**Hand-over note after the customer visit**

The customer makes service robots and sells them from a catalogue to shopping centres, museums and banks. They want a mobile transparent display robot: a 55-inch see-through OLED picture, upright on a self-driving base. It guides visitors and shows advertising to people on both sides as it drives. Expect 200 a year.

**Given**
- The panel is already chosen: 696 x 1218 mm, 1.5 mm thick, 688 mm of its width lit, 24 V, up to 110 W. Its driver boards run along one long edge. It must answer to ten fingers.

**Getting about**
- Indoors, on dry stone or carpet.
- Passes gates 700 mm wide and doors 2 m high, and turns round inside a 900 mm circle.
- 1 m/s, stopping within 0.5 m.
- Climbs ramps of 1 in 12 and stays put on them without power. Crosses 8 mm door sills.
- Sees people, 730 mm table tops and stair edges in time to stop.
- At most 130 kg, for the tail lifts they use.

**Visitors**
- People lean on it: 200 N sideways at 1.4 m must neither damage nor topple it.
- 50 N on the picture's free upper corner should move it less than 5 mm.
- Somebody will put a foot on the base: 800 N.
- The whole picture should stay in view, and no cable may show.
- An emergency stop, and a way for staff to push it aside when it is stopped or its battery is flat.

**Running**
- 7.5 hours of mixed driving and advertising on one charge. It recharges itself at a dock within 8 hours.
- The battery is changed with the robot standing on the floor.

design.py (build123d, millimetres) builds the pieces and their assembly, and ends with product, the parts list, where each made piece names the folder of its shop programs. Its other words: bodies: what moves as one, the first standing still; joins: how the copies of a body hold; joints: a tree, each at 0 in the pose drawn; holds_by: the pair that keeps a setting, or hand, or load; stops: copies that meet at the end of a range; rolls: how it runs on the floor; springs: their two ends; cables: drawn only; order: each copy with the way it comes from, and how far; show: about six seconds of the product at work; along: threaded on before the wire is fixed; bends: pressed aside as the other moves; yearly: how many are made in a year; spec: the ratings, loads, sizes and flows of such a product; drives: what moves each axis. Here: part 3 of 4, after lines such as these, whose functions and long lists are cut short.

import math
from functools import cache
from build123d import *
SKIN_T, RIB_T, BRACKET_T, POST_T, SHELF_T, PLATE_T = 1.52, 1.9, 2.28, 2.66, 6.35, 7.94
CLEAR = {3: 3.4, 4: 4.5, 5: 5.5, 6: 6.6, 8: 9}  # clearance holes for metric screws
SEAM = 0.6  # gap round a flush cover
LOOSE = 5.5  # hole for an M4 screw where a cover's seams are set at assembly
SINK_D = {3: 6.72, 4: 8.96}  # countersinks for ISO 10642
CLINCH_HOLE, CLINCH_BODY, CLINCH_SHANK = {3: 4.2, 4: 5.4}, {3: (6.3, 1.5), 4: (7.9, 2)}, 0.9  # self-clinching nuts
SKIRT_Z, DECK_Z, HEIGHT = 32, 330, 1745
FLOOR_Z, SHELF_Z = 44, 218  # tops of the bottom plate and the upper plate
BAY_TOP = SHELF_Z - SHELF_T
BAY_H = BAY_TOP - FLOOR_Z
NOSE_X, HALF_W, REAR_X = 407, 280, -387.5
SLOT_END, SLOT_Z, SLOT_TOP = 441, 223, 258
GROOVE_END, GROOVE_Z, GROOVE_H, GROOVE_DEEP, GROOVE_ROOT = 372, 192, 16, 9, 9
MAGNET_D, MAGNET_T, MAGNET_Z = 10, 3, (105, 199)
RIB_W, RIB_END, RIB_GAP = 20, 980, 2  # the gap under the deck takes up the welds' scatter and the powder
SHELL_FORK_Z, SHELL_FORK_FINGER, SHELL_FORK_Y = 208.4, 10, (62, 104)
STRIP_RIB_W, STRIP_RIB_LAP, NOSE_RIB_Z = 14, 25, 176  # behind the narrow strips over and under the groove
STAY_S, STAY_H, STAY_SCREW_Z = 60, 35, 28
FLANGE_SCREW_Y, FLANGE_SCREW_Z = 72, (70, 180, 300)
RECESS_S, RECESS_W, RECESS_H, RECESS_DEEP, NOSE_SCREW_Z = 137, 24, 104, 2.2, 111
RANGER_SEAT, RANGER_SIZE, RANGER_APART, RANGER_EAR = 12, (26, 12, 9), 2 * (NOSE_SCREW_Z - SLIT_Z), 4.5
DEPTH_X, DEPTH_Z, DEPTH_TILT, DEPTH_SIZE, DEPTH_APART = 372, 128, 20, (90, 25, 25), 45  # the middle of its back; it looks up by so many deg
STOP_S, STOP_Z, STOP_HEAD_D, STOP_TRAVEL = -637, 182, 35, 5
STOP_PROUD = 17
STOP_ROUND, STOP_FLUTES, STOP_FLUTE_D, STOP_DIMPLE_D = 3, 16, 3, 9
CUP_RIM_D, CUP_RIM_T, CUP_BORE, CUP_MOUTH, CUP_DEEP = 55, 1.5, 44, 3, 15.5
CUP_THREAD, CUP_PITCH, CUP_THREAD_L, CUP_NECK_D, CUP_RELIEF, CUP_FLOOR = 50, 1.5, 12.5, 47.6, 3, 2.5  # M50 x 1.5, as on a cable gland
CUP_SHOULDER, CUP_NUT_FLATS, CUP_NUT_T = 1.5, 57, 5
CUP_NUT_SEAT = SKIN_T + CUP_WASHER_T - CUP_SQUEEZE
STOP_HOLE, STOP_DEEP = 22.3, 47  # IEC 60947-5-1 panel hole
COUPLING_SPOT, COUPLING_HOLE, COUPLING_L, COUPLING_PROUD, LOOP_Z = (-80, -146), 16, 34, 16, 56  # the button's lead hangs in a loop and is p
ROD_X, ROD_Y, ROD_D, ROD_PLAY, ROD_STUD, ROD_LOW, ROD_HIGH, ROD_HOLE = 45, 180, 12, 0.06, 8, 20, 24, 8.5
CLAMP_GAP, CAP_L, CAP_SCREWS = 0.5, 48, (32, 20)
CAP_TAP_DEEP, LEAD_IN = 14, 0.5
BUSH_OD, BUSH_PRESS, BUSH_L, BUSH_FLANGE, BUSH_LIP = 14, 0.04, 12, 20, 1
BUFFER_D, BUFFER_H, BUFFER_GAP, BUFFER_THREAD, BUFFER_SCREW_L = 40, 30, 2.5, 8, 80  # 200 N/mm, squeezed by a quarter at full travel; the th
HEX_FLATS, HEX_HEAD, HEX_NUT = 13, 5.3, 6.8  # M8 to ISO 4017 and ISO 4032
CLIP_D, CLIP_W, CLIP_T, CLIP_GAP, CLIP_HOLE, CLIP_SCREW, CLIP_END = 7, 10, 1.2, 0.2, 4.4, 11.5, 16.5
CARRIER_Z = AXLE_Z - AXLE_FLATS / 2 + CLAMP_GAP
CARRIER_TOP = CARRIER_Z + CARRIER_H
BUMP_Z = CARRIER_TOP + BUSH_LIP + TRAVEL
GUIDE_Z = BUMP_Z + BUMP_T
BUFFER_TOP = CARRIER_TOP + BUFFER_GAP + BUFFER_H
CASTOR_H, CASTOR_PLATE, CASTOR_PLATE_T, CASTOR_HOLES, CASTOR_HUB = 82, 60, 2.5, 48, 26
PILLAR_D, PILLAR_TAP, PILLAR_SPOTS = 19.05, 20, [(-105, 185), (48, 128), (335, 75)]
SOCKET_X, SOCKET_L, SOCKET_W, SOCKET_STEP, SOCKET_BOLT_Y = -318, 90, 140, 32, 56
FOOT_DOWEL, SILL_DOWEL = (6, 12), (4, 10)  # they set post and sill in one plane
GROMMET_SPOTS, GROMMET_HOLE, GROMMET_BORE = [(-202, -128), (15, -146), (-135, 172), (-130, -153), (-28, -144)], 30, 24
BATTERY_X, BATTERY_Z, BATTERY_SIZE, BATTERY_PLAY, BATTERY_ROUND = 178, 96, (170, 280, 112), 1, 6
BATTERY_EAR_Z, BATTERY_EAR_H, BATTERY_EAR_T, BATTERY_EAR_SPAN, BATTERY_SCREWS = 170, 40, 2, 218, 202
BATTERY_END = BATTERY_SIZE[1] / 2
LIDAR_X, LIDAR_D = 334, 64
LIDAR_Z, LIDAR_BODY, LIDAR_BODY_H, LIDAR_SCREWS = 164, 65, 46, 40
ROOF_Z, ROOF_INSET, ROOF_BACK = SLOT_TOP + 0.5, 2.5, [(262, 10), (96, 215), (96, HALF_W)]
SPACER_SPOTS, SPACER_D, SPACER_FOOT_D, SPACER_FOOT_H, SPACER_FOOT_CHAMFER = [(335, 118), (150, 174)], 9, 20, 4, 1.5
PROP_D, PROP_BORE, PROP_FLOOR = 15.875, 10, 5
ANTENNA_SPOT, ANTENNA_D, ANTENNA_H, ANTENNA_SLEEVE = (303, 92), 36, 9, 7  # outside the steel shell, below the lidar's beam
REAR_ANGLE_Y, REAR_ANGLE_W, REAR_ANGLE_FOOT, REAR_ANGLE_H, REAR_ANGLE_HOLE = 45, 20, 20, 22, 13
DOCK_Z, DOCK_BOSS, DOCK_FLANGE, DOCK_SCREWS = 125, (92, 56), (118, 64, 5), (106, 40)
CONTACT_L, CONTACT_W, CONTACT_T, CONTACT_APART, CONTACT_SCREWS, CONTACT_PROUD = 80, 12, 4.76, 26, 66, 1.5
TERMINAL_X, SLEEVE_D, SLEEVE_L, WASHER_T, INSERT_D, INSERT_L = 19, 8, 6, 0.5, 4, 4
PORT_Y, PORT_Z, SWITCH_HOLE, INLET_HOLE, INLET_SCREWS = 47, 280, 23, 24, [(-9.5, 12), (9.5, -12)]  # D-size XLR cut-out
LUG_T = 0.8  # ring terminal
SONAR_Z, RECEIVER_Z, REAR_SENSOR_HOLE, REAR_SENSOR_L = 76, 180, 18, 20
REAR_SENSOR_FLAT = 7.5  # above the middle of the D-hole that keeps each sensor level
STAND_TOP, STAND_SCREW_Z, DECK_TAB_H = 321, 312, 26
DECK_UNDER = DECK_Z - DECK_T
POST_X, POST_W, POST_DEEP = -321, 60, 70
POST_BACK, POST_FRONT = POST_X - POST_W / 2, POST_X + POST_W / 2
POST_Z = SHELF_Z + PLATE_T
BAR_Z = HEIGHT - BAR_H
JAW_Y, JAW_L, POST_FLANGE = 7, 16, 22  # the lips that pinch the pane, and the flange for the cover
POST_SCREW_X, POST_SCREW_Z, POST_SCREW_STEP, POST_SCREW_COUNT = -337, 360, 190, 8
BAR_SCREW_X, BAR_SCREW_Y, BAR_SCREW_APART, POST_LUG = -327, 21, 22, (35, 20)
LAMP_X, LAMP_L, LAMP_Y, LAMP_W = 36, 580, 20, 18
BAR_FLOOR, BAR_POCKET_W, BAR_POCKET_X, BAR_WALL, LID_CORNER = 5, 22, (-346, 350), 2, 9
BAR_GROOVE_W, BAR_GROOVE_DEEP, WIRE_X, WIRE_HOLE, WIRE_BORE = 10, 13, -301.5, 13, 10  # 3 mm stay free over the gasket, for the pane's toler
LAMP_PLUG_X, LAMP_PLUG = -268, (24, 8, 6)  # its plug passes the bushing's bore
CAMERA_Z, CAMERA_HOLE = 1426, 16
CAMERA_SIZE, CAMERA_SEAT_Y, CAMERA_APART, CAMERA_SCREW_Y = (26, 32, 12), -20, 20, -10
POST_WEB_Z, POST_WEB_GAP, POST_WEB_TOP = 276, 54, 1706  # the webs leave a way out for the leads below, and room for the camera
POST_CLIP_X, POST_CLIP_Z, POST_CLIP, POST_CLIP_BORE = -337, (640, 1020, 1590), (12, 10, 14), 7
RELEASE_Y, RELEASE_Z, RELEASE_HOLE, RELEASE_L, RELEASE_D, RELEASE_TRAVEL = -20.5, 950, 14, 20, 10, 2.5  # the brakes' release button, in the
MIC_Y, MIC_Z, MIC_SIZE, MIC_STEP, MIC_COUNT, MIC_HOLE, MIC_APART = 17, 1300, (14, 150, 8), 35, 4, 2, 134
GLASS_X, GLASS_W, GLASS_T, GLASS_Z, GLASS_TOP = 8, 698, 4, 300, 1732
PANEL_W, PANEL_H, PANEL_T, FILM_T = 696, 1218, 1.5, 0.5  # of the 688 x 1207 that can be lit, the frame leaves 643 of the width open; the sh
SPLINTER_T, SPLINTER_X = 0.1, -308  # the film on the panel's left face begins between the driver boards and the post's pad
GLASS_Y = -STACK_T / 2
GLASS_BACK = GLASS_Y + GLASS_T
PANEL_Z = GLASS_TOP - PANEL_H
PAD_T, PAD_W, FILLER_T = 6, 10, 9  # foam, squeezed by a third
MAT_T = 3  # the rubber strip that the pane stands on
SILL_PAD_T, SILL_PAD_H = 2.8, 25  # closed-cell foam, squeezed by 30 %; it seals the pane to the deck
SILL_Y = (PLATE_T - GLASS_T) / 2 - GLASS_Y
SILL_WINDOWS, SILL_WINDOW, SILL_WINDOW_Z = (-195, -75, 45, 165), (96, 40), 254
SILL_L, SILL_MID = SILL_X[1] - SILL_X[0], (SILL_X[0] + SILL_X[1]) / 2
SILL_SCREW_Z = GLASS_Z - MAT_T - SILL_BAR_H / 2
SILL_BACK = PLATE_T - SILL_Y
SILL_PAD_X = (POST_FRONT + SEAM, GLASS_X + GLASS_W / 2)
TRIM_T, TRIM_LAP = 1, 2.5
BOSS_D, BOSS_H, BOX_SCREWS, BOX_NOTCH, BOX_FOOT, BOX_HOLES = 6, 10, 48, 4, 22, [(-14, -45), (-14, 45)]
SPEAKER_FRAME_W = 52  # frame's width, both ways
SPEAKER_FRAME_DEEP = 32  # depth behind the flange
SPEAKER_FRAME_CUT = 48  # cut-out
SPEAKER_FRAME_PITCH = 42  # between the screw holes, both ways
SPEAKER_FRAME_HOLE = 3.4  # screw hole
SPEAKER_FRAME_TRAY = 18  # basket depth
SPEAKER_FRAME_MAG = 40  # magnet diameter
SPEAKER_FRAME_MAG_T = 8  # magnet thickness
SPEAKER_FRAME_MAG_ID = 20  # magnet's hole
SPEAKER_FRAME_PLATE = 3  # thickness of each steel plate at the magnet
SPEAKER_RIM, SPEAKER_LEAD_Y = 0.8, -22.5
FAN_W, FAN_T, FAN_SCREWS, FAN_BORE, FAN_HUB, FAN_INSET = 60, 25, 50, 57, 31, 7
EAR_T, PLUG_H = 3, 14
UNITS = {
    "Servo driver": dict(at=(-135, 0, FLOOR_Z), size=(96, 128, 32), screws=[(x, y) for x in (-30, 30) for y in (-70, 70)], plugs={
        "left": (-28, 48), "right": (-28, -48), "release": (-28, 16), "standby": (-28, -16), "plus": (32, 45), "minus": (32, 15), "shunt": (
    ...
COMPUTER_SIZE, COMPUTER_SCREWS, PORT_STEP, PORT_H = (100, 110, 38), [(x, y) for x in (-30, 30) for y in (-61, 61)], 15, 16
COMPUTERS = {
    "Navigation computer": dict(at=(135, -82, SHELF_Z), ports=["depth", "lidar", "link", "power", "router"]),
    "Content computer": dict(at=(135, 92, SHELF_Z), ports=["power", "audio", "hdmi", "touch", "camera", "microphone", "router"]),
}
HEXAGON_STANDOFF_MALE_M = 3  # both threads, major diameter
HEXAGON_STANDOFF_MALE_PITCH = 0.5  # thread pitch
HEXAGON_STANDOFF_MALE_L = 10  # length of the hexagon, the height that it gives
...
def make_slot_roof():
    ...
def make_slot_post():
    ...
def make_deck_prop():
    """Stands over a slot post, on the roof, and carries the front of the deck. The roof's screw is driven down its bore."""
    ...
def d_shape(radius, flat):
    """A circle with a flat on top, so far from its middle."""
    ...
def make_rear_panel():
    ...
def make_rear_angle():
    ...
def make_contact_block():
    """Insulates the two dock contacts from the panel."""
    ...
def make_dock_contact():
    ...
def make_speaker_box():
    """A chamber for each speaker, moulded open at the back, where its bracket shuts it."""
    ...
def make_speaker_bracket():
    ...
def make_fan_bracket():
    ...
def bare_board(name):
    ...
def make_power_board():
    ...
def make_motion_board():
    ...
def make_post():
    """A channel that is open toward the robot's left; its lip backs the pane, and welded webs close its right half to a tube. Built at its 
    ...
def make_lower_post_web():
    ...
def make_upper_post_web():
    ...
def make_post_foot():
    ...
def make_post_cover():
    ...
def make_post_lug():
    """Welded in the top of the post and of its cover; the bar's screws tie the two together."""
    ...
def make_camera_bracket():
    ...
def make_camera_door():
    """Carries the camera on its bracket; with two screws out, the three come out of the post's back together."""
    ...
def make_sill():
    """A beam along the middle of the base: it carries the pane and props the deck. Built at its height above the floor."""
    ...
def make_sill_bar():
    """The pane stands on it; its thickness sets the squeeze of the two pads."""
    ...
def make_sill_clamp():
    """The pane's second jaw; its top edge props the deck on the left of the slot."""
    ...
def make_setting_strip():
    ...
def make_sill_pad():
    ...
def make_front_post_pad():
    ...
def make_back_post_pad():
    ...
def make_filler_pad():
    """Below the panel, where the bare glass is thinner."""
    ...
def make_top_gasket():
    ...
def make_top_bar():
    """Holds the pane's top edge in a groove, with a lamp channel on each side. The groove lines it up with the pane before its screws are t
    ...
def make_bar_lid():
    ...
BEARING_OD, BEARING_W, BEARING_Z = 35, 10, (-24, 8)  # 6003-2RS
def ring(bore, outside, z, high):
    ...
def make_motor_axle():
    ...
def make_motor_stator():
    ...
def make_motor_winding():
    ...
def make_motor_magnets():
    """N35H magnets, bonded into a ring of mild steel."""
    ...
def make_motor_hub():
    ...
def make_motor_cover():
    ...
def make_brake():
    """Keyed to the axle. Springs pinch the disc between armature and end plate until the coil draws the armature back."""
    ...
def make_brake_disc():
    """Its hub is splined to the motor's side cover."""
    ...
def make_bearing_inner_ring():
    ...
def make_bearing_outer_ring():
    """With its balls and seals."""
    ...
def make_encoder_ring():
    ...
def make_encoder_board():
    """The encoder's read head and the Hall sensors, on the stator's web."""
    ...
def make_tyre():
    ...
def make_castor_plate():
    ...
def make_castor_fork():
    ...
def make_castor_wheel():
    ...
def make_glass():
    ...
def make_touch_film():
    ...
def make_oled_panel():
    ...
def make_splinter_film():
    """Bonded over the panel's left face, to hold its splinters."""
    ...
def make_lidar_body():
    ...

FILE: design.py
def make_lidar_window():
    with BuildPart() as window:
        with Locations((0, 0, LIDAR_BODY_H)):
            Cylinder(LIDAR_D / 2, SLOT_TOP - 2 - LIDAR_Z - LIDAR_BODY_H, align=ON_Z)
        fillet(window.edges().group_by(Axis.Z)[-1], 3)
    return window.part


def make_depth_camera():
    length, high, deep = DEPTH_SIZE
    with BuildPart() as camera:
        with BuildSketch():
            SlotOverall(length, high)
        extrude(amount=deep)
        with Locations([(x, 0, deep) for x in row(3, 28)]):  # projector between two lenses
            Cylinder(5, 3, mode=Mode.SUBTRACT)
        with Locations((-length / 2 + 7, 0)):  # USB plug
            Box(7, 10, PLUG_H, align=UNDER_Z)
        with GridLocations(DEPTH_APART, 0, 2, 1):
            Cylinder(3 / 2, 8, align=ON_Z, mode=Mode.SUBTRACT)
    return camera.part


def make_range_sensor():
    with BuildPart() as sensor:
        Box(*RANGER_SIZE, align=ON_Z)
        with BuildSketch():
            SlotCenterToCenter(RANGER_APART, 2 * RANGER_EAR, rotation=90)
        extrude(amount=EAR_T)
        with GridLocations(0, RANGER_APART, 1, 2):
            Hole(CLEAR[4] / 2)
    return sensor.part


def snap_in(hole, t, deep, flange, flat=None):
    """A round body with a flange, and wings that snap behind a panel t thick; with a flat, it fits a D-hole one way only."""
    play = 0.15
    r = hole / 2 - play
    with BuildPart() as body:
        Cylinder(r + 2, flange, align=ON_Z)
        with BuildSketch():
            if flat:
                add(d_shape(r, flat - play))
            else:
                Circle(r)
        extrude(amount=-deep)
        with BuildSketch(Plane.XZ):
            Polygon((r + 0.6, -t), (-r - 0.6, -t), (-r + 0.5, -t - 12), (r - 0.5, -t - 12), align=None)
        extrude(amount=2.5, both=True)
    return body.part


def make_rear_sonar():
    with BuildPart() as sonar:
        add(snap_in(REAR_SENSOR_HOLE, BRACKET_T, REAR_SENSOR_L, SKIN_T, REAR_SENSOR_FLAT))
        add(ring(14, 15.5, 0.5, SKIN_T), mode=Mode.SUBTRACT)  # round the transducer
    return sonar.part


def make_dock_receiver():
    with BuildPart() as receiver:
        add(snap_in(REAR_SENSOR_HOLE, BRACKET_T, REAR_SENSOR_L, SKIN_T, REAR_SENSOR_FLAT))
        with Locations([(x, 0, SKIN_T) for x in row(2, 8)]):  # a left and a right eye
            Cylinder(2.5, 4, align=UNDER_Z, mode=Mode.SUBTRACT)
    return receiver.part


def make_camera():
    with BuildPart() as camera:
        Box(*CAMERA_SIZE, align=ON_Z)
        Cylinder(CAMERA_HOLE / 2 - 0.3, POST_DEEP / 2 + CAMERA_SEAT_Y - 0.3, align=ON_Z)
        chamfer(camera.edges().group_by(Axis.Z)[-1], LEAD_IN)
        with Locations(camera.faces().sort_by(Axis.Z)[-1]):  # lens
            Cone(3, 5.5, 1.5, align=UNDER_Z, mode=Mode.SUBTRACT)
        with GridLocations(0, CAMERA_APART, 1, 2):
            Cylinder(3 / 2, 6, align=ON_Z, mode=Mode.SUBTRACT)
    return camera.part


def make_microphone_array():
    with BuildPart() as array:
        Box(*MIC_SIZE, align=ON_Z)
        with GridLocations(0, MIC_STEP, 1, MIC_COUNT):
            Cylinder(2, 2, align=ON_Z, mode=Mode.SUBTRACT)
        with GridLocations(0, MIC_APART, 1, 2):
            Cylinder(3 / 2, 6, align=ON_Z, mode=Mode.SUBTRACT)
    return array.part


def make_antenna():
    with BuildPart() as antenna:
        Cylinder(ANTENNA_D / 2, ANTENNA_H, align=ON_Z)
        fillet(antenna.edges().group_by(Axis.Z)[-1], 4)
        Cylinder(ANTENNA_SLEEVE / 2, SHELF_T + 2, align=UNDER_Z)  # the lead's sleeve
    return antenna.part

def make_speaker_frame_frame():
    a, b = SPEAKER_FRAME_CUT / 2 - 1.5, min(SPEAKER_FRAME_MAG / 2 + 3, SPEAKER_FRAME_CUT / 2 - 2)
    with BuildPart() as frame:
        with BuildSketch(Plane.XZ):  # 0.8 mm sheet, pressed to a bowl
            with BuildLine():
                Polyline((0, -SPEAKER_FRAME_TRAY), (b, -SPEAKER_FRAME_TRAY), (a + 0.9, 0), (a + 0.9, 0.8), (a, 0.8), (b - 0.9, -SPEAKER_FRAME_TRAY + 0.8), (0, -SPEAKER_FRAME_TRAY + 0.8), close=True)
            make_face()
        revolve(axis=Axis.Z)
        with PolarLocations((a + b) / 2, 4):
            with Locations((0, 0, -SPEAKER_FRAME_TRAY * 0.48)):
                Box(12, SPEAKER_FRAME_CUT * 0.42, SPEAKER_FRAME_TRAY * 0.5, mode=Mode.SUBTRACT)  # windows behind the cone
        with BuildSketch():
            with BuildSketch(mode=Mode.PRIVATE) as rounds:
                Circle(SPEAKER_FRAME_W / 2)
                with GridLocations(SPEAKER_FRAME_PITCH, SPEAKER_FRAME_PITCH, 2, 2):
                    Circle(SPEAKER_FRAME_HOLE)
            make_hull(rounds.sketch.edges())
            Circle(a, mode=Mode.SUBTRACT)
            with GridLocations(SPEAKER_FRAME_PITCH, SPEAKER_FRAME_PITCH, 2, 2):
                Circle(SPEAKER_FRAME_HOLE / 2, mode=Mode.SUBTRACT)
        extrude(amount=0.8)
        with Locations((0, 0, -SPEAKER_FRAME_TRAY), (0, 0, -SPEAKER_FRAME_TRAY - SPEAKER_FRAME_PLATE - SPEAKER_FRAME_MAG_T)):
            Cylinder(SPEAKER_FRAME_MAG / 2 - 1, SPEAKER_FRAME_PLATE, align=(Align.CENTER, Align.CENTER, Align.MAX))
        with Locations((0, 0, -SPEAKER_FRAME_TRAY)):
            Cylinder(SPEAKER_FRAME_MAG_ID / 2 - 2, SPEAKER_FRAME_DEEP - SPEAKER_FRAME_TRAY, align=(Align.CENTER, Align.CENTER, Align.MAX))  # the pole
    return frame.part


def make_speaker_frame_magnet():
    with BuildPart() as magnet:
        with Locations((0, 0, -SPEAKER_FRAME_TRAY - SPEAKER_FRAME_PLATE)):
            Cylinder(SPEAKER_FRAME_MAG / 2, SPEAKER_FRAME_MAG_T, align=(Align.CENTER, Align.CENTER, Align.MAX))
            Cylinder(SPEAKER_FRAME_MAG_ID / 2, SPEAKER_FRAME_MAG_T, align=(Align.CENTER, Align.CENTER, Align.MAX), mode=Mode.SUBTRACT)
        chamfer(magnet.edges().filter_by(GeomType.CIRCLE), 0.5)
    return magnet.part


def make_speaker_frame_cone():
    a, c, low, roll = SPEAKER_FRAME_CUT / 2 - 1.5, SPEAKER_FRAME_MAG_ID / 2 - 1.4, -SPEAKER_FRAME_TRAY + 2.5, 0.08 * SPEAKER_FRAME_W
    with BuildPart() as cone:
        with BuildSketch(Plane.XZ):  # edge, half-round roll, cone and dust cap: one curve drawn twice, 0.4 mm apart
            with BuildLine():
                for z in (0.8, 1.2):
                    Line((a + 1.5, z), (a - 0.5, z))
                    ThreePointArc((a - 0.5, z), (a - 0.5 - roll / 2, z + 0.35 * roll), (a - 0.5 - roll, z))
                    Line((a - 0.5 - roll, z), (c, low + z))
                    ThreePointArc((c, low + z), (c / 2, low + z + 0.26 * c), (0, low + z + 0.35 * c))
                Line((a + 1.5, 0.8), (a + 1.5, 1.2))
                Line((0, low + 0.35 * c + 0.8), (0, low + 0.35 * c + 1.2))
            make_face()
        revolve(axis=Axis.Z)
        with BuildSketch(Plane.XY.offset(0.8)):  # the card ring that holds the edge down
            Circle(SPEAKER_FRAME_W / 2 - 0.5)
            Circle(a + 0.5, mode=Mode.SUBTRACT)
            with GridLocations(SPEAKER_FRAME_PITCH, SPEAKER_FRAME_PITCH, 2, 2):
                Circle(SPEAKER_FRAME_HOLE, mode=Mode.SUBTRACT)
        extrude(amount=1.2)
    return cone.part


def make_speaker_frame_terminals():
    inner = SPEAKER_FRAME_MAG / 2 - 0.9
    long = min(SPEAKER_FRAME_CUT / 2 - 0.8, SPEAKER_FRAME_MAG / 2 + 8) - inner  # so that the tags pass the cut-out
    with BuildPart() as terminals:
        with Locations((0, -inner, -SPEAKER_FRAME_TRAY)):
            Box(10, 2.8, 1, align=(Align.CENTER, Align.MAX, Align.MAX))  # fibre board under the bowl's floor
        with Locations((-3, -inner, -SPEAKER_FRAME_TRAY - 1), (3, -inner, -SPEAKER_FRAME_TRAY - 1)):
            Box(2.4, long, 0.5, align=(Align.CENTER, Align.MAX, Align.MAX))
    return terminals.part


def make_fan_frame():
    with BuildPart() as frame:
        with BuildSketch():
            RectangleRounded(FAN_W, FAN_W, 4)
            Circle(FAN_BORE / 2, mode=Mode.SUBTRACT)
            with Locations(grid(FAN_SCREWS, FAN_SCREWS)):
                Circle(CLEAR[4] / 2, mode=Mode.SUBTRACT)
        extrude(amount=FAN_T)
        with BuildSketch():  # the motor's base on three struts
            Circle(FAN_HUB / 2)
            with PolarLocations(FAN_BORE / 4 + 0.5, 3):
                Rectangle(FAN_BORE / 2, 3)
        extrude(amount=3)
        Cylinder(1.5, FAN_T - 6, align=ON_Z)
    return frame.part


def make_fan_rotor():
    with BuildPart() as rotor:
        with Locations((0, 0, FAN_T / 2 + 1.3)):
            Cylinder(FAN_HUB / 2, FAN_T - 3.6)
            with PolarLocations((FAN_HUB + FAN_BORE) / 4 - 2.5, 7):
                Box((FAN_BORE - FAN_HUB) / 2 + 1, 20, 1, rotation=(50, 0, 0))
        Cylinder(1.55, FAN_T - 5.9, align=ON_Z, mode=Mode.SUBTRACT)
    return rotor.part


# ---------------------------------------------------------------- bought: supply, computers and switches

BATTERY_PLUGS = {"plus": (-44, 22), "minus": (-16, 22), "charge": (-44, 50), "data": (-16, 50)}  # x and z on the pack's left end
BATTERY_GRIP, BATTERY_GRIP_BAR, BATTERY_GRIP_Z = (120, 36), 8, 85  # the handle that draws it out


def make_battery():
    """A steel case, whose rounded far end finds the cradle. Plugs, handle and two fixing ears are on its left end."""
    with BuildPart() as battery:
        Box(*BATTERY_SIZE, align=ON_Z)
        fillet(battery.edges().filter_by(Axis.Y) + battery.edges().group_by(Axis.Y)[0], BATTERY_ROUND)
        with BuildSketch(Plane.XZ.offset(-BATTERY_END)):
            with Locations((0, BATTERY_EAR_Z - BATTERY_Z)):
                RectangleRounded(BATTERY_EAR_SPAN, BATTERY_EAR_H, 3)
                with GridLocations(BATTERY_SCREWS, 0, 2, 1):
                    Circle(LOOSE / 2, mode=Mode.SUBTRACT)
        extrude(amount=BATTERY_EAR_T)
        with BuildSketch(Plane.XY.offset(BATTERY_GRIP_Z)):
            with Locations((0, BATTERY_END)):
                RectangleRounded(BATTERY_GRIP[0], 2 * BATTERY_GRIP[1], 2 * BATTERY_GRIP_BAR)
                RectangleRounded(BATTERY_GRIP[0] - 2 * BATTERY_GRIP_BAR, 2 * (BATTERY_GRIP[1] - BATTERY_GRIP_BAR), BATTERY_GRIP_BAR, mode=Mode.SUBTRACT)
        extrude(amount=BATTERY_GRIP_BAR / 2, both=True)
        with Locations([Pos(x, BATTERY_END, z) * TO_LEFT for x, z in BATTERY_PLUGS.values()]):
            Box(16, 12, PLUG_H, align=ON_Z)
    return battery.part


def cased(size, screws):
    """A case on a base flange with screw holes."""
    length, width, high = size
    with BuildPart() as case:
        with BuildSketch():
            RectangleRounded(max(length, 2 * max(x for x, _ in screws) + 12), max(width, 2 * max(y for _, y in screws) + 12), 3)
            with Locations(screws):
                Circle(CLEAR[4] / 2, mode=Mode.SUBTRACT)
        extrude(amount=EAR_T)
        with BuildSketch():
            RectangleRounded(length, width, 3)
        extrude(amount=high)
    return case.part


def make_unit(name):
    """A cased unit with its keyed plugs in their sockets."""
    unit = UNITS[name]
    with BuildPart() as part:
        add(cased(unit["size"], unit["screws"]))
        with Locations([(x, y, unit["size"][2]) for x, y in unit["plugs"].values()]):
            Box(13, 12, PLUG_H / 2, align=ON_Z)
            Box(10, 9, PLUG_H, align=ON_Z)
    return part.part


def make_computer(name):
    length, width, high = COMPUTER_SIZE
    with BuildPart() as computer:
        add(cased(COMPUTER_SIZE, COMPUTER_SCREWS))
        with Locations([(0, y, high) for y in row(12, 8)]):  # cooling fins
            Box(length, 5, 8, align=UNDER_Z, mode=Mode.SUBTRACT)
        with Locations([Pos(-length / 2, y, PORT_H) * TO_REAR for y in row(len(COMPUTERS[name]["ports"]), PORT_STEP)]):
            Box(10, 13, 2, align=ON_Z)
            Box(8, 11, PLUG_H, align=ON_Z)
    return computer.part


def make_module(name):
    """A bought circuit board with its heat sink and sockets."""
    length, width = BOARDS[name]["size"]
    with BuildPart() as module:
        add(bare_board(name))
        with Locations((0, 0, BOARD_T)):
            Box(length / 3, width / 4, 3, align=ON_Z)
            with GridLocations(0, width / 24, 1, 6):
                Box(length / 3, 1.2, 10, align=ON_Z)
            with Locations(list(BOARDS[name]["plugs"].values())):
                Box(8, 10, PLUG_H - BOARD_T, align=ON_Z)
    return module.part


def make_stop_body():
    with BuildPart() as body:
        Cylinder(29.5 / 2, 9, align=ON_Z)
        Cylinder(22 / 2, 13, align=UNDER_Z)
        with Locations((0, 0, 9)):
            Cylinder(9.1, STOP_TRAVEL + 2, align=UNDER_Z, mode=Mode.SUBTRACT)
    return body.part


def make_stop_head():
    top = CUP_DEEP + STOP_PROUD
    with BuildPart() as head:
        with Locations((0, 0, top)):
            Cylinder(STOP_HEAD_D / 2, top - 9 - STOP_TRAVEL, align=UNDER_Z)
            fillet(head.edges().group_by(Axis.Z)[-1], STOP_ROUND)
            Cylinder(9, top - 7, align=UNDER_Z)
            Cone(STOP_DIMPLE_D / 4, STOP_DIMPLE_D / 2, 0.8, align=UNDER_Z, mode=Mode.SUBTRACT)
        with PolarLocations(STOP_HEAD_D / 2 + STOP_FLUTE_D / 4, STOP_FLUTES):  # finger grip
            Hole(STOP_FLUTE_D / 2)
    return head.part


def make_stop_nut():
    with BuildPart() as nut:
        add(ring(22, 29, -CUP_FLOOR - 6, 6))
        with PolarLocations(29 / 2, 12):
            Hole(1.4)
    return nut.part


def make_stop_contacts():
    with BuildPart() as contacts:
        with Locations((0, 0, -13)):
            Box(29.5, 29.5, 6, align=UNDER_Z)
            with GridLocations(10, 0, 2, 1):
                Box(9.7, 38, STOP_DEEP - 13, align=UNDER_Z)
    return contacts.part


def make_stop_coupling():
    """With a keyed, latching plug in each end."""
    with BuildPart() as coupling:
        add(snap_in(COUPLING_HOLE, SHELF_T, COUPLING_L, 2))
        Cylinder(6, COUPLING_PROUD, align=ON_Z)
    return coupling.part


def make_release_body():
    with BuildPart() as body:
        add(snap_in(RELEASE_HOLE, POST_T, RELEASE_L, 2))
        with Locations((0, 0, -2 * RELEASE_TRAVEL)):
            Cylinder(RELEASE_D / 2 + 0.1, RELEASE_L, align=ON_Z, mode=Mode.SUBTRACT)
        with Locations([(0, y, -RELEASE_L) for y in row(2, 3)]):  # tabs
            Box(2.8, 0.5, 6, align=UNDER_Z)
    return body.part


def make_release_plunger():
    with BuildPart() as plunger:
        Cylinder(RELEASE_D / 2, 2 * RELEASE_TRAVEL)
        fillet(plunger.edges().group_by(Axis.Z)[-1], LEAD_IN)
    return plunger.part


def make_lamp_plug():
    length, width, high = LAMP_PLUG
    with BuildPart() as plug:
        Box(length, width - 1, high, align=UNDER_Z)
        Box(length / 2, width, high + 1, align=(Align.MIN, Align.CENTER, Align.MAX))  # the socket, on the strip's short lead
    return plug.part


def make_power_switch():
    with BuildPart() as switch:
        add(snap_in(SWITCH_HOLE, BRACKET_T, 17, 2.2))
        with Locations((0, 0, 1.8)):  # rocker
            Cylinder(9.5, 3, rotation=(10, 0, 0))
        with Locations([(0, y, -17) for y in row(2, 8)]):
            Box(6.3, 0.8, 8, align=UNDER_Z)
    return switch.part


def make_charging_socket():
    with BuildPart() as socket:
        with BuildSketch():
            RectangleRounded(26, 31, 3.5)
            with Locations(INLET_SCREWS):
                Circle(CLEAR[3] / 2, mode=Mode.SUBTRACT)
        extrude(amount=2)
        Cylinder(INLET_HOLE / 2 - 0.2, 21, align=UNDER_Z)
        add(ring(15.8, 19.2, -12, 14), mode=Mode.SUBTRACT)
        with PolarLocations(4, 3):
            Cylinder(1.2, 20, mode=Mode.SUBTRACT)
    return socket.part


def make_ring_terminal():
    with BuildPart() as terminal:
        add(ring(4.3, 8, 0, LUG_T))
        with Locations((-3, 0)):
            Box(5, 4, LUG_T, align=(Align.MAX, Align.CENTER, Align.MIN))
        with Locations((-8, 0)):
            Box(8, 4, 5, align=(Align.MAX, Align.CENTER, Align.MIN))
    return terminal.part


# ---------------------------------------------------------------- bought: standard parts

HEADS = {  # head diameter, height and key
    "ISO4762": {3: (5.5, 3, 2.5), 4: (7, 4, 3), 5: (8.5, 5, 4), 6: (10, 6, 5), 8: (13, 8, 6)},
    "ISO7380": {3: (5.7, 1.65, 2), 4: (7.6, 2.2, 2.5), 8: (14, 4.4, 5)},
    "ISO10642": {3: (SINK_D[3], 1.86, 2), 4: (SINK_D[4], 2.48, 2.5)},
    "TAPPING": {2.9: (5.5, 2.4, 2)},
}


@cache
def make_screw(size):
    """A screw by its standard name, such as ISO4762 M4x8; its seat lies at z = 0."""
    kind, thread = size.split()
    d, length = map(float, thread.lstrip("M").split("x"))
    head, high, key = HEADS[kind][d]
    top = 0 if kind == "ISO10642" else high
    crown = {"ISO4762": [(d / 2, 0), (head / 2, 0), (head / 2, 0.9 * high), (0.45 * head, high)],
             "ISO7380": [(d / 2, 0), (head / 2, 0), (head / 2, 0.15 * high), (0.4 * head, 0.65 * high), (0.22 * head, high)],
             "ISO10642": [(d / 2, -high), (head / 2, 0)],
             "TAPPING": [(d / 2, 0), (head / 2, 0), (head / 2, 0.6 * high), (0.33 * head, high)]}[kind]
    with BuildPart() as screw:
        with BuildSketch(Plane.XZ):
            Polygon((0, -length), (0.39 * d, -length), (d / 2, 0.11 * d - length), *crown, (0, top), align=None)
        revolve(axis=Axis.Z)
        with BuildSketch(Plane.XY.offset(top)):
            RegularPolygon(key / 2, 6, major_radius=False)
        extrude(amount=-0.55 * high, mode=Mode.SUBTRACT)
    return screw.part


def hexagon(flats, high, bore):
    with BuildPart() as nut:
        with BuildSketch():
            RegularPolygon(flats / 2, 6, major_radius=False)
            Circle(bore / 2, mode=Mode.SUBTRACT)
        extrude(amount=high)
    return nut.part


def make_lock_nut(d):
    flats, high, collar, collar_h = {3: (5.5, 2.4, 5.2, 1.6), 8: (13, 6.8, 12, 2.4)}[d]
    with BuildPart() as nut:
        add(hexagon(flats, high, d))
        add(ring(d, collar, high, collar_h))  # nylon insert
    return nut.part


def make_buffer():
    """Hangs over a wheel carrier. When the robot is pushed sideways, the carrier meets it, and the wheel, which stands far outside the castors, takes the weight.
    On a level floor its screw is turned down until it touches, and back by two turns."""
    with BuildPart() as buffer:
        Cylinder(BUFFER_D / 2, BUFFER_H, align=UNDER_Z)
        fillet(buffer.edges().group_by(Axis.Z)[0], 2)
        Cylinder(8 / 2, BUFFER_THREAD, align=UNDER_Z, mode=Mode.SUBTRACT)  # M8, in its steel plate
    return buffer.part


def make_buffer_screw():
    with BuildPart() as screw:
        with BuildSketch():
            RegularPolygon(HEX_FLATS / 2, 6, major_radius=False)
        extrude(amount=HEX_HEAD)
        Cylinder(8 / 2, BUFFER_SCREW_L, align=UNDER_Z)
        chamfer(screw.edges().group_by(Axis.Z)[0], 0.6)
    return screw.part


def make_buffer_nut():
    return hexagon(HEX_FLATS, HEX_NUT, 8)


def make_clinch_nut(d):
    body, high = CLINCH_BODY[d]
    with BuildPart() as nut:
        Cylinder(body / 2, high, align=ON_Z)
        Cylinder(CLINCH_HOLE[d] / 2, CLINCH_SHANK, align=UNDER_Z)
        Hole(d / 2)
    return nut.part


def make_dowel(d, length):
    with BuildPart() as dowel:
        Cylinder(d / 2, length, align=ON_Z)
        chamfer(dowel.edges().filter_by(GeomType.CIRCLE), d / 10)
    return dowel.part


def make_insert():
    return ring(3, INSERT_D, -INSERT_L, INSERT_L)


def make_wave_washer():
    return ring(4.3, 9, 0, WASHER_T)


def make_contact_sleeve():
    return ring(4.3, SLEEVE_D, -SLEEVE_L, SLEEVE_L)


def make_cup_nut():
    return hexagon(CUP_NUT_FLATS, CUP_NUT_T, CUP_THREAD)


def make_hexagon_standoff_male_standoff():
    up, down = (Align.CENTER, Align.CENTER, Align.MIN), (Align.CENTER, Align.CENTER, Align.MAX)
    with BuildPart() as standoff:
        Cylinder(0.59 * HEXAGON_STANDOFF_MALE_AF, HEXAGON_STANDOFF_MALE_L, align=up)
        chamfer(standoff.edges().filter_by(GeomType.CIRCLE), 0.08 * HEXAGON_STANDOFF_MALE_AF)  # turned ends, which cut the hexagon's corners
        with BuildSketch():
            RegularPolygon(HEXAGON_STANDOFF_MALE_AF / 2, 6, major_radius=False, rotation=30)
        extrude(amount=HEXAGON_STANDOFF_MALE_L, mode=Mode.INTERSECT)
        with Locations((0, 0, HEXAGON_STANDOFF_MALE_L)):
            Cylinder(HEXAGON_STANDOFF_MALE_M / 2, HEXAGON_STANDOFF_MALE_DEPTH, align=down, mode=Mode.SUBTRACT)  # female thread, at its major diameter
        Cylinder(HEXAGON_STANDOFF_MALE_M / 2 - 0.65 * HEXAGON_STANDOFF_MALE_PITCH, 1.5 * HEXAGON_STANDOFF_MALE_PITCH, align=down)  # undercut
        with Locations((0, 0, -1.5 * HEXAGON_STANDOFF_MALE_PITCH)):
            Cylinder(HEXAGON_STANDOFF_MALE_M / 2, HEXAGON_STANDOFF_MALE_STUD - 1.5 * HEXAGON_STANDOFF_MALE_PITCH, align=down)  # stud
        chamfer(standoff.edges().group_by(Axis.Z)[0], 0.6 * HEXAGON_STANDOFF_MALE_PITCH)
    return standoff.part


def make_bush():
    with BuildPart() as bush:
        Cylinder((BUSH_OD + BUSH_PRESS) / 2, BUSH_L - BUSH_LIP, align=UNDER_Z)
        chamfer(bush.edges().group_by(Axis.Z)[0], LEAD_IN)
        Cylinder(BUSH_FLANGE / 2, BUSH_LIP, align=ON_Z)
        Hole(ROD_D / 2 + 0.015)
        fillet(bush.edges().group_by(Axis.Z)[-1].sort_by(SortBy.RADIUS)[0], 0.9 * BUSH_LIP)  # the strip's bend
    return bush.part


def make_magnet():
    with BuildPart() as magnet:
        Cylinder(MAGNET_D / 2, MAGNET_T, align=ON_Z)
    return magnet.part


def make_grommet(hole, bore, t):
    r = hole / 2
    with BuildPart() as grommet:
        with BuildSketch(Plane.XZ):  # a flange above, and a bead that snaps under the plate
            Polygon((bore / 2, 2), (r + 2.5, 2), (r + 2.5, 0), (r, 0), (r, -t), (r + 0.6, -t), (r - 0.8, -t - 3), (bore / 2, -t - 3), align=None)
        revolve(axis=Axis.Z)
    return grommet.part


def make_edge_trim():
    """A rubber channel round a window of the sill; the sheet lies on z = 0."""
    with BuildPart() as trim:
        with BuildSketch(Plane.XY.offset(-TRIM_T)):
            RectangleRounded(SILL_WINDOW[0] + 2 * TRIM_LAP, SILL_WINDOW[1] + 2 * TRIM_LAP, 8 + TRIM_LAP)
            RectangleRounded(SILL_WINDOW[0] - 2 * TRIM_T, SILL_WINDOW[1] - 2 * TRIM_T, 8 - TRIM_T, mode=Mode.SUBTRACT)
        extrude(amount=POST_T + 2 * TRIM_T)
        with BuildSketch():
            Rectangle(2 * SILL_WINDOW[0], 2 * SILL_WINDOW[1])
            RectangleRounded(*SILL_WINDOW, 8, mode=Mode.SUBTRACT)
        extrude(amount=POST_T, mode=Mode.SUBTRACT)
    return trim.part


def make_lead_clip():
    """A P-clip; the lead runs along y, above x = 0."""
    r = CLIP_D / 2 + CLIP_T
    with BuildPart() as clip:
        with BuildSketch(Plane.XZ):
            with Locations((0, r)):
                Circle(r)
            Rectangle(CLIP_END, 2 * CLIP_T + CLIP_GAP, align=(Align.MIN, Align.MIN))
            with Locations((0, r)):
                Circle(CLIP_D / 2, mode=Mode.SUBTRACT)
            with Locations((0, CLIP_T)):
                Rectangle(CLIP_END, CLIP_GAP, align=(Align.MIN, Align.MIN), mode=Mode.SUBTRACT)
        extrude(amount=CLIP_W / 2, both=True)
        with Locations((CLIP_SCREW, 0)):
            Hole(CLIP_HOLE / 2)
    return clip.part


def make_post_clip():
    """The leads run along z; the adhesive face lies on y = 0."""
    width, high, length = POST_CLIP
    with BuildPart() as clip:
        with BuildSketch():
            Rectangle(width, high, align=(Align.CENTER, Align.MAX))
            with Locations((0, -high / 2)):
                Circle(POST_CLIP_BORE / 2, mode=Mode.SUBTRACT)
                Rectangle(width, 1.5, align=(Align.MIN, Align.CENTER), mode=Mode.SUBTRACT)
        extrude(amount=length / 2, both=True)
    return clip.part


# ---------------------------------------------------------------- fasteners: size and seats

DECK_TABS_AT = [at * Pos(BRACKET_T, 0, DECK_UNDER - SHELF_Z) * TO_FLOOR for at in STANDS_AT]
SOCKET_AT = Pos(SOCKET_X, 0, FLOOR_Z)
INLET_AT, SWITCH_AT = REAR_AT * Pos(-PORT_Y, PORT_Z), REAR_AT * Pos(PORT_Y, PORT_Z)
TERMINALS_AT = spread([DOCK_AT], [(TERMINAL_X, y) for y in row(2, CONTACT_APART)], CONTACT_SEAT - SLEEVE_L, TO_FLOOR)
MAGNETS_AT = [facing(side * SIDE_S, z, SKIN_T + 0.02).location * TO_FLOOR for side in SIDES for z in MAGNET_Z]
FLIPS = [TO_FLOOR, Location()]  # a piece of the left shell, turned over, serves the right one
SILL_PAD_Z = DECK_Z - SILL_PAD_H / 2
SONAR_AT, RECEIVER_AT = REAR_AT * Pos(0, SONAR_Z), REAR_AT * Pos(0, RECEIVER_Z)
POST_CLIP_Y = POST_DEEP / 2 - 2 * POST_T
PAD_X = POST_FRONT - JAW_L + PAD_W / 2 + 0.5
UPRIGHT = Plane((0, 0, 0), (0, 0, 1), (0, 1, 0)).location  # a strip that stands on end, thick toward +y

# Machine screws are set with medium thread locker, except those that have a lock nut or a wave washer.
SCREWS = {
    "Castor screw": ("ISO4762 M6x10", spread(BRIDGES_AT, grid(CASTOR_HOLES, CASTOR_HOLES), CASTOR_H - FLOOR_Z - CASTOR_PLATE_T, TO_FLOOR)),
    "Bridge screw": ("ISO4762 M6x14", BRIDGE_SEATS),
    "Socket screw": ("ISO7380 M8x16", spread([SOCKET_AT], SOCKET_HOLES, -PLATE_T, TO_FLOOR)),
    "Pillar screw": ("ISO7380 M8x20", spread([Pos(0, 0, FLOOR_Z)], mirrored(PILLAR_SPOTS), -PLATE_T, TO_FLOOR) + spread([Pos(0, 0, SHELF_Z)], mirrored(PILLAR_SPOTS))),
    "Cap screw": ("ISO4762 M6x20", spread(CARRIERS_AT, grid(*CAP_SCREWS), -CLAMP_GAP - PLATE_T, TO_FLOOR)),
    "Battery screw": ("ISO4762 M4x10", [Pos(x, BATTERY_END, BATTERY_EAR_Z) * TO_LEFT for x in row(2, BATTERY_SCREWS, BATTERY_X)]),
    "Lower bay screw": ("ISO4762 M4x10", LOWER_BRACKET_SEATS + LOWER_UNIT_SEATS + CLIFF_SEATS),
    "Upper bay screw": ("ISO4762 M4x8", UPPER_BRACKET_SEATS + UPPER_UNIT_SEATS),
    "Clip screw": ("ISO7380 M4x8", spread(CLIPS_AT, [(CLIP_SCREW, 0)], 2 * CLIP_T + CLIP_GAP)),
    "Hanger screw": ("ISO7380 M4x8", HANGER_SEATS),
    "Lidar screw": ("ISO4762 M3x8", spread([LIDAR_AT], grid(LIDAR_SCREWS, LIDAR_SCREWS), -BRACKET_T, TO_FLOOR)),
    "Depth camera screw": ("ISO4762 M3x8", spread([DEPTH_CAMERA_AT], [(x, 0) for x in row(2, DEPTH_APART)], -BRACKET_T, TO_FLOOR)),
    "Post bolt": ("ISO4762 M8x22", spread([Pos(SOCKET_X, 0, POST_Z)], SOCKET_HOLES)),
    "Camera screw": ("ISO7380 M3x6", spread([CAMERA_AT], [(0, y) for y in row(2, CAMERA_APART)], -BRACKET_T, TO_FLOOR)),
    "Sensor screw": ("ISO10642 M3x8", spread([CAMERA_DOOR_AT], CAMERA_DOOR_SPOTS) + MIC_SEATS),
    "Board screw": ("ISO7380 M3x6", [seat * Pos(0, 0, HEXAGON_STANDOFF_MALE_L + BOARD_T) for seat in STANDOFF_SEATS]),
    "Fan screw": ("ISO4762 M4x30", spread(FANS_AT, grid(FAN_SCREWS, FAN_SCREWS), FAN_T)),
    "Speaker screw": ("TAPPING 2.9x9.5", spread(SPEAKERS_AT, grid(SPEAKER_FRAME_PITCH, SPEAKER_FRAME_PITCH), SPEAKER_RIM)),
    "Box screw": ("TAPPING 2.9x9.5", spread([BOX_AT], [(0, y) for y in row(2, BOX_SCREWS)], -BRACKET_T, TO_FLOOR)),
    "Roof screw": ("ISO4762 M4x55", spread([Pos(0, 0, ROOF_Z)], mirrored(SPACER_SPOTS), SKIN_T + PROP_FLOOR)),
    "Sill foot screw": ("ISO4762 M5x8", spread([Pos(0, 0, SHELF_Z)], SILL_FOOT_SPOTS, POST_T)),
    "Sill screw": ("ISO4762 M5x10", [Pos(x, -SILL_Y - POST_T, SILL_SCREW_Z) * TO_RIGHT for x in SILL_BAR_X]),
    "Clamp screw": ("ISO4762 M5x12", [Pos(x, SILL_BACK + SHELF_T, SILL_SCREW_Z) * TO_LEFT for x in SILL_CLAMP_X]),
    "Contact screw": ("ISO4762 M4x10", spread([DOCK_AT], grid(CONTACT_SCREWS, CONTACT_APART), -DOCK_FLANGE[2], TO_FLOOR)),
    "Terminal screw": ("ISO4762 M4x12", [at * Pos(0, 0, LUG_T + WASHER_T) for at in TERMINALS_AT]),
    "Block screw": ("ISO7380 M3x6", spread([DOCK_AT], grid(*DOCK_SCREWS), BRACKET_T)),
    "Inlet screw": ("ISO7380 M3x10", spread([INLET_AT], INLET_SCREWS, 2)),
    "Rear panel screw": ("ISO7380 M4x8", [at * Pos(BRACKET_T, 0, REAR_ANGLE_HOLE) * TO_FRONT for at in REAR_ANGLES_AT]),
    "Deck screw": ("ISO7380 M4x8", [at * Pos(BRACKET_T, 0, STAND_SCREW_Z - SHELF_Z) * TO_FRONT for at in STANDS_AT]),
    "Post cover screw": ("ISO10642 M4x8", [Pos(POST_SCREW_X, POST_DEEP / 2, z) * TO_LEFT for z in POST_SCREW_HEIGHTS]),
    "Bar screw": ("ISO4762 M5x12", spread([Pos(0, 0, BAR_Z)], BAR_SCREW_SPOTS, BAR_FLOOR)),
    "Lid screw": ("ISO10642 M3x8", spread([Pos(0, 0, HEIGHT)], LID_SCREW_SPOTS)),
    "Shell screw": ("ISO7380 M4x8", [at * Pos(BRACKET_T, 0, STAY_SCREW_Z) * TO_FRONT for at in STAYS_AT]),
    "Flange screw": ("ISO7380 M4x8", [Pos(REAR_X, side * FLANGE_SCREW_Y, z) * TO_REAR for side in SIDES for z in FLANGE_SCREW_Z]),

    "Ranger screw": ("ISO7380 M4x8", spread(RANGERS_AT, [(0, y) for y in row(2, RANGER_APART)], EAR_T)),
    "Nose screw": ("ISO7380 M4x8", [facing(side * RECESS_S, NOSE_SCREW_Z, RECESS_DEEP).location for side in SIDES]),
}

# Thin sheet has hardened self-clinching nuts. For the screws of each name: their grip to the sheet's far face, and the copy that each one ends in.
CLINCHED = {
    "Clinch nut": {
        "Shell screw": (2 * BRACKET_T, named("Shell stay", *each(4, 1))),
        "Flange screw": (SKIN_T + BRACKET_T, ["Rear panel-1"] * 2 * len(FLANGE_SCREW_Z)),
        "Rear panel screw": (2 * BRACKET_T, named("Rear angle", *each(4, 1))),
        "Deck screw": (2 * BRACKET_T, named("Deck stand", *each(4, 1))),
        "Clip screw": (2 * CLIP_T + CLIP_GAP + BRACKET_T, named("Deck stand", 5, 6)),
        "Post cover screw": (2 * POST_T, ["Post-1"] * POST_SCREW_COUNT),
        "Fan screw": (FAN_T + BRACKET_T, named("Fan bracket", 1, 1, 1, 1, 2, 2, 2, 2)),
        "Nose screw": (2 * BRACKET_T, named("Nose bracket", 1, 2)),
        "Ranger screw": (EAR_T + BRACKET_T, named("Nose bracket", 3, 3, 4, 4)),
        "Battery screw": (BATTERY_EAR_T + BRACKET_T, named("Battery cradle", 1, 1)),
    },
    "Small clinch nut": {"Sensor screw": (POST_T + BRACKET_T, ["Camera bracket-1"] * 2)},
}
NUTS = {nut: [(sheet, seat * Pos(0, 0, -grip) * TO_FLOOR) for name, (grip, sheets) in uses.items() for sheet, seat in zip(sheets, SCREWS[name][1])] for nut, uses in CLINCHED.items()}


def copies(piece, places):
    return [at * piece for at in places]


def screws(name):
    size, seats = SCREWS[name]
    return copies(make_screw(size), seats)


if __name__ == "__main__":
    assembly = Compound(children=[
        Pos(0, 0, FLOOR_Z - PLATE_T) * make_bottom_plate(),  # Bottom plate-1
        Pos(0, 0, BAY_TOP) * make_upper_plate(),  # Upper plate-1
        *copies(make_pillar(), spread([Pos(0, 0, FLOOR_Z)], mirrored(PILLAR_SPOTS))),  # Pillar
        *copies(make_socket_plate(), [SOCKET_AT, SOCKET_AT * Pos(0, 0, BAY_H - PLATE_T)]),  # Socket plate
        SOCKET_AT * Pos(0, 0, PLATE_T) * make_socket_web(),  # Socket web-1
        *copies(make_grommet(GROMMET_HOLE, GROMMET_BORE, SHELF_T), spread([Pos(0, 0, SHELF_Z)], GROMMET_SPOTS)),  # Grommet
        *copies(make_dowel(*FOOT_DOWEL), spread([Pos(SOCKET_X, 0, BAY_TOP)], FOOT_DOWEL_SPOTS, LEAD_IN)),  # Foot dowel
        *copies(make_dowel(*SILL_DOWEL), spread([Pos(0, 0, BAY_TOP)], SILL_DOWEL_SPOTS)),  # Sill dowel

        *copies(make_castor_bridge(), BRIDGES_AT),  # Castor bridge
        *copies(make_castor_plate(), [at * Pos(0, 0, CASTOR_H - FLOOR_Z) for at in BRIDGES_AT]),  # Castor plate
        *copies(make_castor_fork(), SWIVELS_AT),  # Castor fork
        *copies(make_castor_wheel(), SWIVELS_AT),  # Castor wheel

        *copies(make_guide_rod(), [at * Pos(0, 0, FLOOR_Z) for at in RODS_AT]),  # Guide rod
        *copies(make_lock_nut(ROD_STUD), [at * Pos(0, 0, FLOOR_Z - PLATE_T) * TO_FLOOR for at in RODS_AT] + [at * Pos(0, 0, SHELF_Z) for at in RODS_AT]),  # Rod nut
        *copies(make_bump_stop(), [at * Pos(0, 0, z) for z in (FLOOR_Z, BUMP_Z) for at in RODS_AT]),  # Bump stop
        *copies(make_spring_guide(), [at * Pos(0, 0, GUIDE_Z) for at in RODS_AT]),  # Spring guide
        *copies(make_suspension_spring(), [at * Pos(0, 0, CARRIER_TOP) for at in RODS_AT]),  # Suspension spring
        *copies(make_buffer(), BUFFERS_AT),  # Buffer
        *copies(make_buffer_screw(), [at * Pos(0, 0, BUFFER_SCREW_L - BUFFER_THREAD + 1) for at in BUFFERS_AT]),  # Buffer screw
        *copies(make_buffer_nut(), BUFFERS_AT + [at * Pos(0, 0, SHELF_Z - BUFFER_TOP) for at in BUFFERS_AT]),  # Buffer nut
        *copies(make_wheel_carrier(), CARRIERS_AT),  # Wheel carrier
        *copies(make_bush(), [at * Pos(0, 0, CARRIER_Z) * TO_FLOOR for at in RODS_AT] + [at * Pos(0, 0, CARRIER_TOP) for at in RODS_AT]),  # Guide bush
        *copies(make_axle_cap(), [at * Pos(0, 0, -CLAMP_GAP - PLATE_T) for at in CARRIERS_AT]),  # Axle cap
        *copies(make_motor_axle(), MOTORS_AT),  # Motor axle
        *copies(make_motor_stator(), MOTORS_AT),  # Motor stator
        *copies(make_motor_winding(), MOTORS_AT),  # Motor winding
        *copies(make_encoder_board(), MOTORS_AT),  # Encoder board
        *copies(make_bearing_inner_ring(), [at * Pos(0, 0, z) for at in MOTORS_AT for z in BEARING_Z]),  # Bearing inner ring
        *copies(make_bearing_outer_ring(), [at * Pos(0, 0, z) for at in MOTORS_AT for z in BEARING_Z]),  # Bearing outer ring
        *copies(make_motor_magnets(), MOTORS_AT),  # Motor rotor
        *copies(make_motor_hub(), MOTORS_AT),  # Motor hub
        *copies(make_motor_cover(), MOTORS_AT),  # Motor side cover
        *copies(make_encoder_ring(), MOTORS_AT),  # Encoder ring
        *copies(make_brake(), MOTORS_AT),  # Brake
        *copies(make_brake_disc(), MOTORS_AT),  # Brake disc
        *copies(make_tyre(), MOTORS_AT),  # Tyre
        *copies(make_lead_clip(), CLIPS_AT),  # Lead clip

        BATTERY_AT * make_battery_cradle(),  # Battery cradle-1
        KEEP_AT * make_battery_stop(),  # Battery stop-1
        Pos(BATTERY_X, KEEP_AT.position.Y, BATTERY_EAR_Z) * TO_LEFT * make_battery_pad(),  # Battery pad-1
        BATTERY_AT * make_battery(),  # Battery-1
        Pos(UNITS["Servo driver"]["at"]) * make_unit("Servo driver"),  # Servo driver-1
        Pos(UNITS["Shunt regulator"]["at"]) * make_unit("Shunt regulator"),  # Shunt regulator-1
        Pos(UNITS["Main fuse"]["at"]) * make_unit("Main fuse"),  # Main fuse-1
        Pos(UNITS["Contactor"]["at"]) * make_unit("Contactor"),  # Contactor-1
        Pos(UNITS["Precharge fuse"]["at"]) * make_unit("Precharge fuse"),  # Precharge fuse-1
        Pos(UNITS["Display converter"]["at"]) * make_unit("Display converter"),  # Display converter-1
        Pos(UNITS["Router"]["at"]) * make_unit("Router"),  # Router-1
        Pos(*ANTENNA_SPOT, SHELF_Z) * make_antenna(),  # Antenna-1
        Pos(COMPUTERS["Navigation computer"]["at"]) * make_computer("Navigation computer"),  # Navigation computer-1
        Pos(COMPUTERS["Content computer"]["at"]) * make_computer("Content computer"),  # Content computer-1
        *copies(make_hexagon_standoff_male_standoff(), STANDOFF_SEATS),  # Standoff
        Pos(*BOARDS["Power board"]["at"], BOARD_Z) * make_power_board(),  # Power board-1
        Pos(*BOARDS["Motion board"]["at"], BOARD_Z) * make_motion_board(),  # Motion board-1
        Pos(*BOARDS["Display board"]["at"], BOARD_Z) * make_module("Display board"),  # Display board-1
        Pos(*BOARDS["Timing board"]["at"], BOARD_Z) * make_module("Timing board"),  # Timing board-1
        Pos(*BOARDS["Amplifier"]["at"], BOARD_Z) * make_module("Amplifier"),  # Amplifier-1
        BOX_AT * make_speaker_box(),  # Speaker box-1
        BOX_BRACKET_AT * make_speaker_bracket(),  # Speaker bracket-1
        *copies(make_speaker_frame_frame(), SPEAKERS_AT),  # Speaker frame
        *copies(make_speaker_frame_magnet(), SPEAKERS_AT),  # Speaker magnet
        *copies(make_speaker_frame_cone(), SPEAKERS_AT),  # Speaker cone
        *copies(make_speaker_frame_terminals(), SPEAKERS_AT),  # Speaker terminals
        *copies(make_fan_bracket(), FAN_BRACKETS_AT),  # Fan bracket
        *copies(make_fan_frame(), FANS_AT),  # Fan frame
        *copies(make_fan_rotor(), FANS_AT),  # Fan rotor

        LIDAR_AT * make_lidar_hanger(),  # Lidar hanger-1
        LIDAR_AT * make_lidar_body(),  # Lidar-1
        LIDAR_AT * make_lidar_window(),  # Lidar window-1
        Pos(0, 0, SHELF_Z + SEAM) * make_slot_baffle(),  # Slot baffle-1
        Pos(0, 0, ROOF_Z) * make_slot_roof(),  # Slot roof-1
        *copies(make_slot_post(), spread([Pos(0, 0, SHELF_Z)], mirrored(SPACER_SPOTS))),  # Slot post
        *copies(make_deck_prop(), spread([Pos(0, 0, ROOF_Z)], mirrored(SPACER_SPOTS), SKIN_T)),  # Deck prop
        DEPTH_AT * make_depth_camera_bracket(),  # Depth camera bracket-1
        DEPTH_CAMERA_AT * make_depth_camera(),  # Depth camera-1
        *copies(make_nose_bracket(), NOSE_BRACKETS_AT),  # Nose bracket
        Location() * make_nose_panel(),  # Nose panel-1
        *copies(make_nose_lug(), NOSE_LUGS_AT),  # Nose lug
        *copies(make_range_sensor(), RANGERS_AT + CLIFFS_AT),  # Range sensor

        REAR_AT * make_rear_panel(),  # Rear panel-1
        *copies(make_rear_angle(), REAR_ANGLES_AT),  # Rear angle
        DOCK_AT * make_contact_block(),  # Contact block-1
        *copies(make_dock_contact(), spread([DOCK_AT], [(0, y) for y in row(2, CONTACT_APART)], CONTACT_SEAT)),  # Dock contact
        *copies(make_insert(), spread([DOCK_AT], grid(*DOCK_SCREWS))),  # Block insert
        *copies(make_contact_sleeve(), TERMINALS_AT),  # Contact sleeve
        *copies(make_ring_terminal(), TERMINALS_AT),  # Ring terminal
        *copies(make_wave_washer(), [at * Pos(0, 0, LUG_T) for at in TERMINALS_AT]),  # Terminal washer
        SWITCH_AT * make_power_switch(),  # Power switch-1
        INLET_AT * make_charging_socket(),  # Charging socket-1
        *copies(make_lock_nut(3), spread([INLET_AT], INLET_SCREWS, -BRACKET_T, TO_FLOOR)),  # Inlet nut
        SONAR_AT * make_rear_sonar(),  # Rear sonar-1
        RECEIVER_AT * make_dock_receiver(),  # Dock receiver-1

        Location() * make_right_shell(),  # Right shell-1
        Location() * make_left_shell(),  # Left shell-1
        *copies(make_shell_rib(), [Pos(0, 0, DECK_UNDER - RIB_GAP - RIB_T / 2) * flip for flip in FLIPS]),  # Shell rib
        *copies(make_shell_fork(), [Pos(0, 0, SHELL_FORK_Z) * flip for flip in FLIPS]),  # Shell fork
        *copies(make_shell_tab(), TABS_AT),  # Shell tab
        *copies(make_nose_rib(), [Pos(0, 0, NOSE_RIB_Z) * flip for flip in FLIPS]),  # Nose rib
        *copies(make_shell_ear(), SHELL_EARS_AT),  # Shell ear
        *copies(make_shell_stay(), STAYS_AT),  # Shell stay
        *copies(make_groove_liner(), [Pos(0, 0, GROOVE_Z) * flip for flip in FLIPS]),  # Groove liner
        *copies(make_cover_frame(), COVERS_AT),  # Cover frame
        *copies(make_magnet(), MAGNETS_AT),  # Magnet
        *copies(make_side_cover(), COVERS_AT),  # Side cover
        CUP_AT * make_stop_cup(),  # Stop cup-1
        CUP_AT * Pos(0, 0, -CUP_NUT_SEAT) * make_cup_washer(),  # Cup washer-1
        CUP_AT * Pos(0, 0, -CUP_NUT_SEAT) * TO_FLOOR * make_cup_nut(),  # Cup nut-1
        STOP_AT * make_stop_body(),  # Stop button body-1
        STOP_AT * make_stop_head(),  # Stop button head-1
        STOP_AT * make_stop_nut(),  # Stop button nut-1
        STOP_AT * make_stop_contacts(),  # Stop button contacts-1
        Pos(*COUPLING_SPOT, SHELF_Z) * make_stop_coupling(),  # Stop coupling-1
        Pos(0, 0, DECK_UNDER) * make_right_deck(),  # Right deck-1
        Pos(0, 0, DECK_UNDER) * make_left_deck(),  # Left deck-1
        *copies(make_deck_tab(), DECK_TABS_AT),  # Deck tab
        *copies(make_deck_key(), spread([Location()], KEY_SPOTS, DECK_UNDER, Plane.YZ.location)),  # Deck key
        *copies(make_deck_stand(), STANDS_AT + LEAD_STANDS_AT),  # Deck stand

        Location() * make_post(),  # Post-1
        Pos(SOCKET_X, 0, SHELF_Z) * make_post_foot(),  # Post foot-1
        Pos(POST_BACK + POST_T, -JAW_Y - POST_T, POST_WEB_Z) * UPRIGHT * make_lower_post_web(),  # Lower post web-1
        Pos(POST_BACK + POST_T, -JAW_Y - POST_T, CAMERA_Z + POST_WEB_GAP / 2) * UPRIGHT * make_upper_post_web(),  # Upper post web-1
        *copies(make_post_clip(), [Pos(POST_CLIP_X, POST_CLIP_Y, z) for z in POST_CLIP_Z]),  # Post clip
        Location() * make_post_cover(),  # Post cover-1
        *copies(make_post_lug(), [Pos(BAR_SCREW_X, 0, BAR_Z) * turn * Pos(0, BAR_SCREW_Y) for turn in DRIVES_AT]),  # Post lug
        CAMERA_BRACKET_AT * make_camera_bracket(),  # Camera bracket-1
        CAMERA_DOOR_AT * make_camera_door(),  # Camera door-1
        CAMERA_AT * make_camera(),  # Camera-1
        RELEASE_AT * make_release_body(),  # Release button body-1
        RELEASE_AT * make_release_plunger(),  # Release button plunger-1
        MIC_AT * make_microphone_array(),  # Microphone array-1
        Location() * make_sill(),  # Sill-1
        *copies(make_edge_trim(), [Pos(x, -SILL_Y, SILL_WINDOW_Z) * TO_RIGHT for x in SILL_WINDOWS]),  # Edge trim
        Pos(SILL_MID, SILL_BACK, SILL_SCREW_Z) * TO_RIGHT * make_sill_bar(),  # Sill bar-1
        Pos(SILL_MID, SILL_BACK + SHELF_T, SILL_SCREW_Z) * TO_RIGHT * make_sill_clamp(),  # Sill clamp-1
        Pos(SILL_MID, SILL_BACK - PLATE_T / 2, GLASS_Z - MAT_T) * make_setting_strip(),  # Setting strip-1
        *copies(make_sill_pad(), [Pos(sum(SILL_PAD_X) / 2, y, SILL_PAD_Z) * TO_LEFT for y in (-SILL_Y, SILL_BACK - SILL_PAD_T)]),  # Sill pad
        Pos(PAD_X, -JAW_Y, (DECK_Z + BAR_Z) / 2) * UPRIGHT * make_front_post_pad(),  # Front post pad-1
        Pos(PAD_X, JAW_Y - PAD_T, (PANEL_Z + BAR_Z) / 2) * UPRIGHT * make_back_post_pad(),  # Back post pad-1
        Pos(PAD_X, JAW_Y - FILLER_T, (DECK_Z + PANEL_Z) / 2) * UPRIGHT * make_filler_pad(),  # Filler pad-1
        Pos(GLASS_X, GLASS_Y, GLASS_Z) * make_glass(),  # Protective glass-1
        Pos(GLASS_X, GLASS_BACK, PANEL_Z) * make_touch_film(),  # Touch film-1
        Pos(GLASS_X, GLASS_BACK + FILM_T, PANEL_Z) * make_oled_panel(),  # OLED panel-1
        Pos(SPLINTER_X, GLASS_BACK + FILM_T + PANEL_T, PANEL_Z) * make_splinter_film(),  # Splinter film-1
        Pos(GLASS_X, 0, GLASS_TOP) * make_top_gasket(),  # Top gasket-1
        Pos(0, 0, BAR_Z) * make_top_bar(),  # Top bar-1
        *copies(make_grommet(WIRE_HOLE, WIRE_BORE, BAR_FLOOR), spread([Pos(0, 0, BAR_Z)], mirrored([(WIRE_X, LAMP_Y)]), BAR_FLOOR)),  # Lamp grommet
        Pos(0, 0, HEIGHT) * make_bar_lid(),  # Bar lid-1
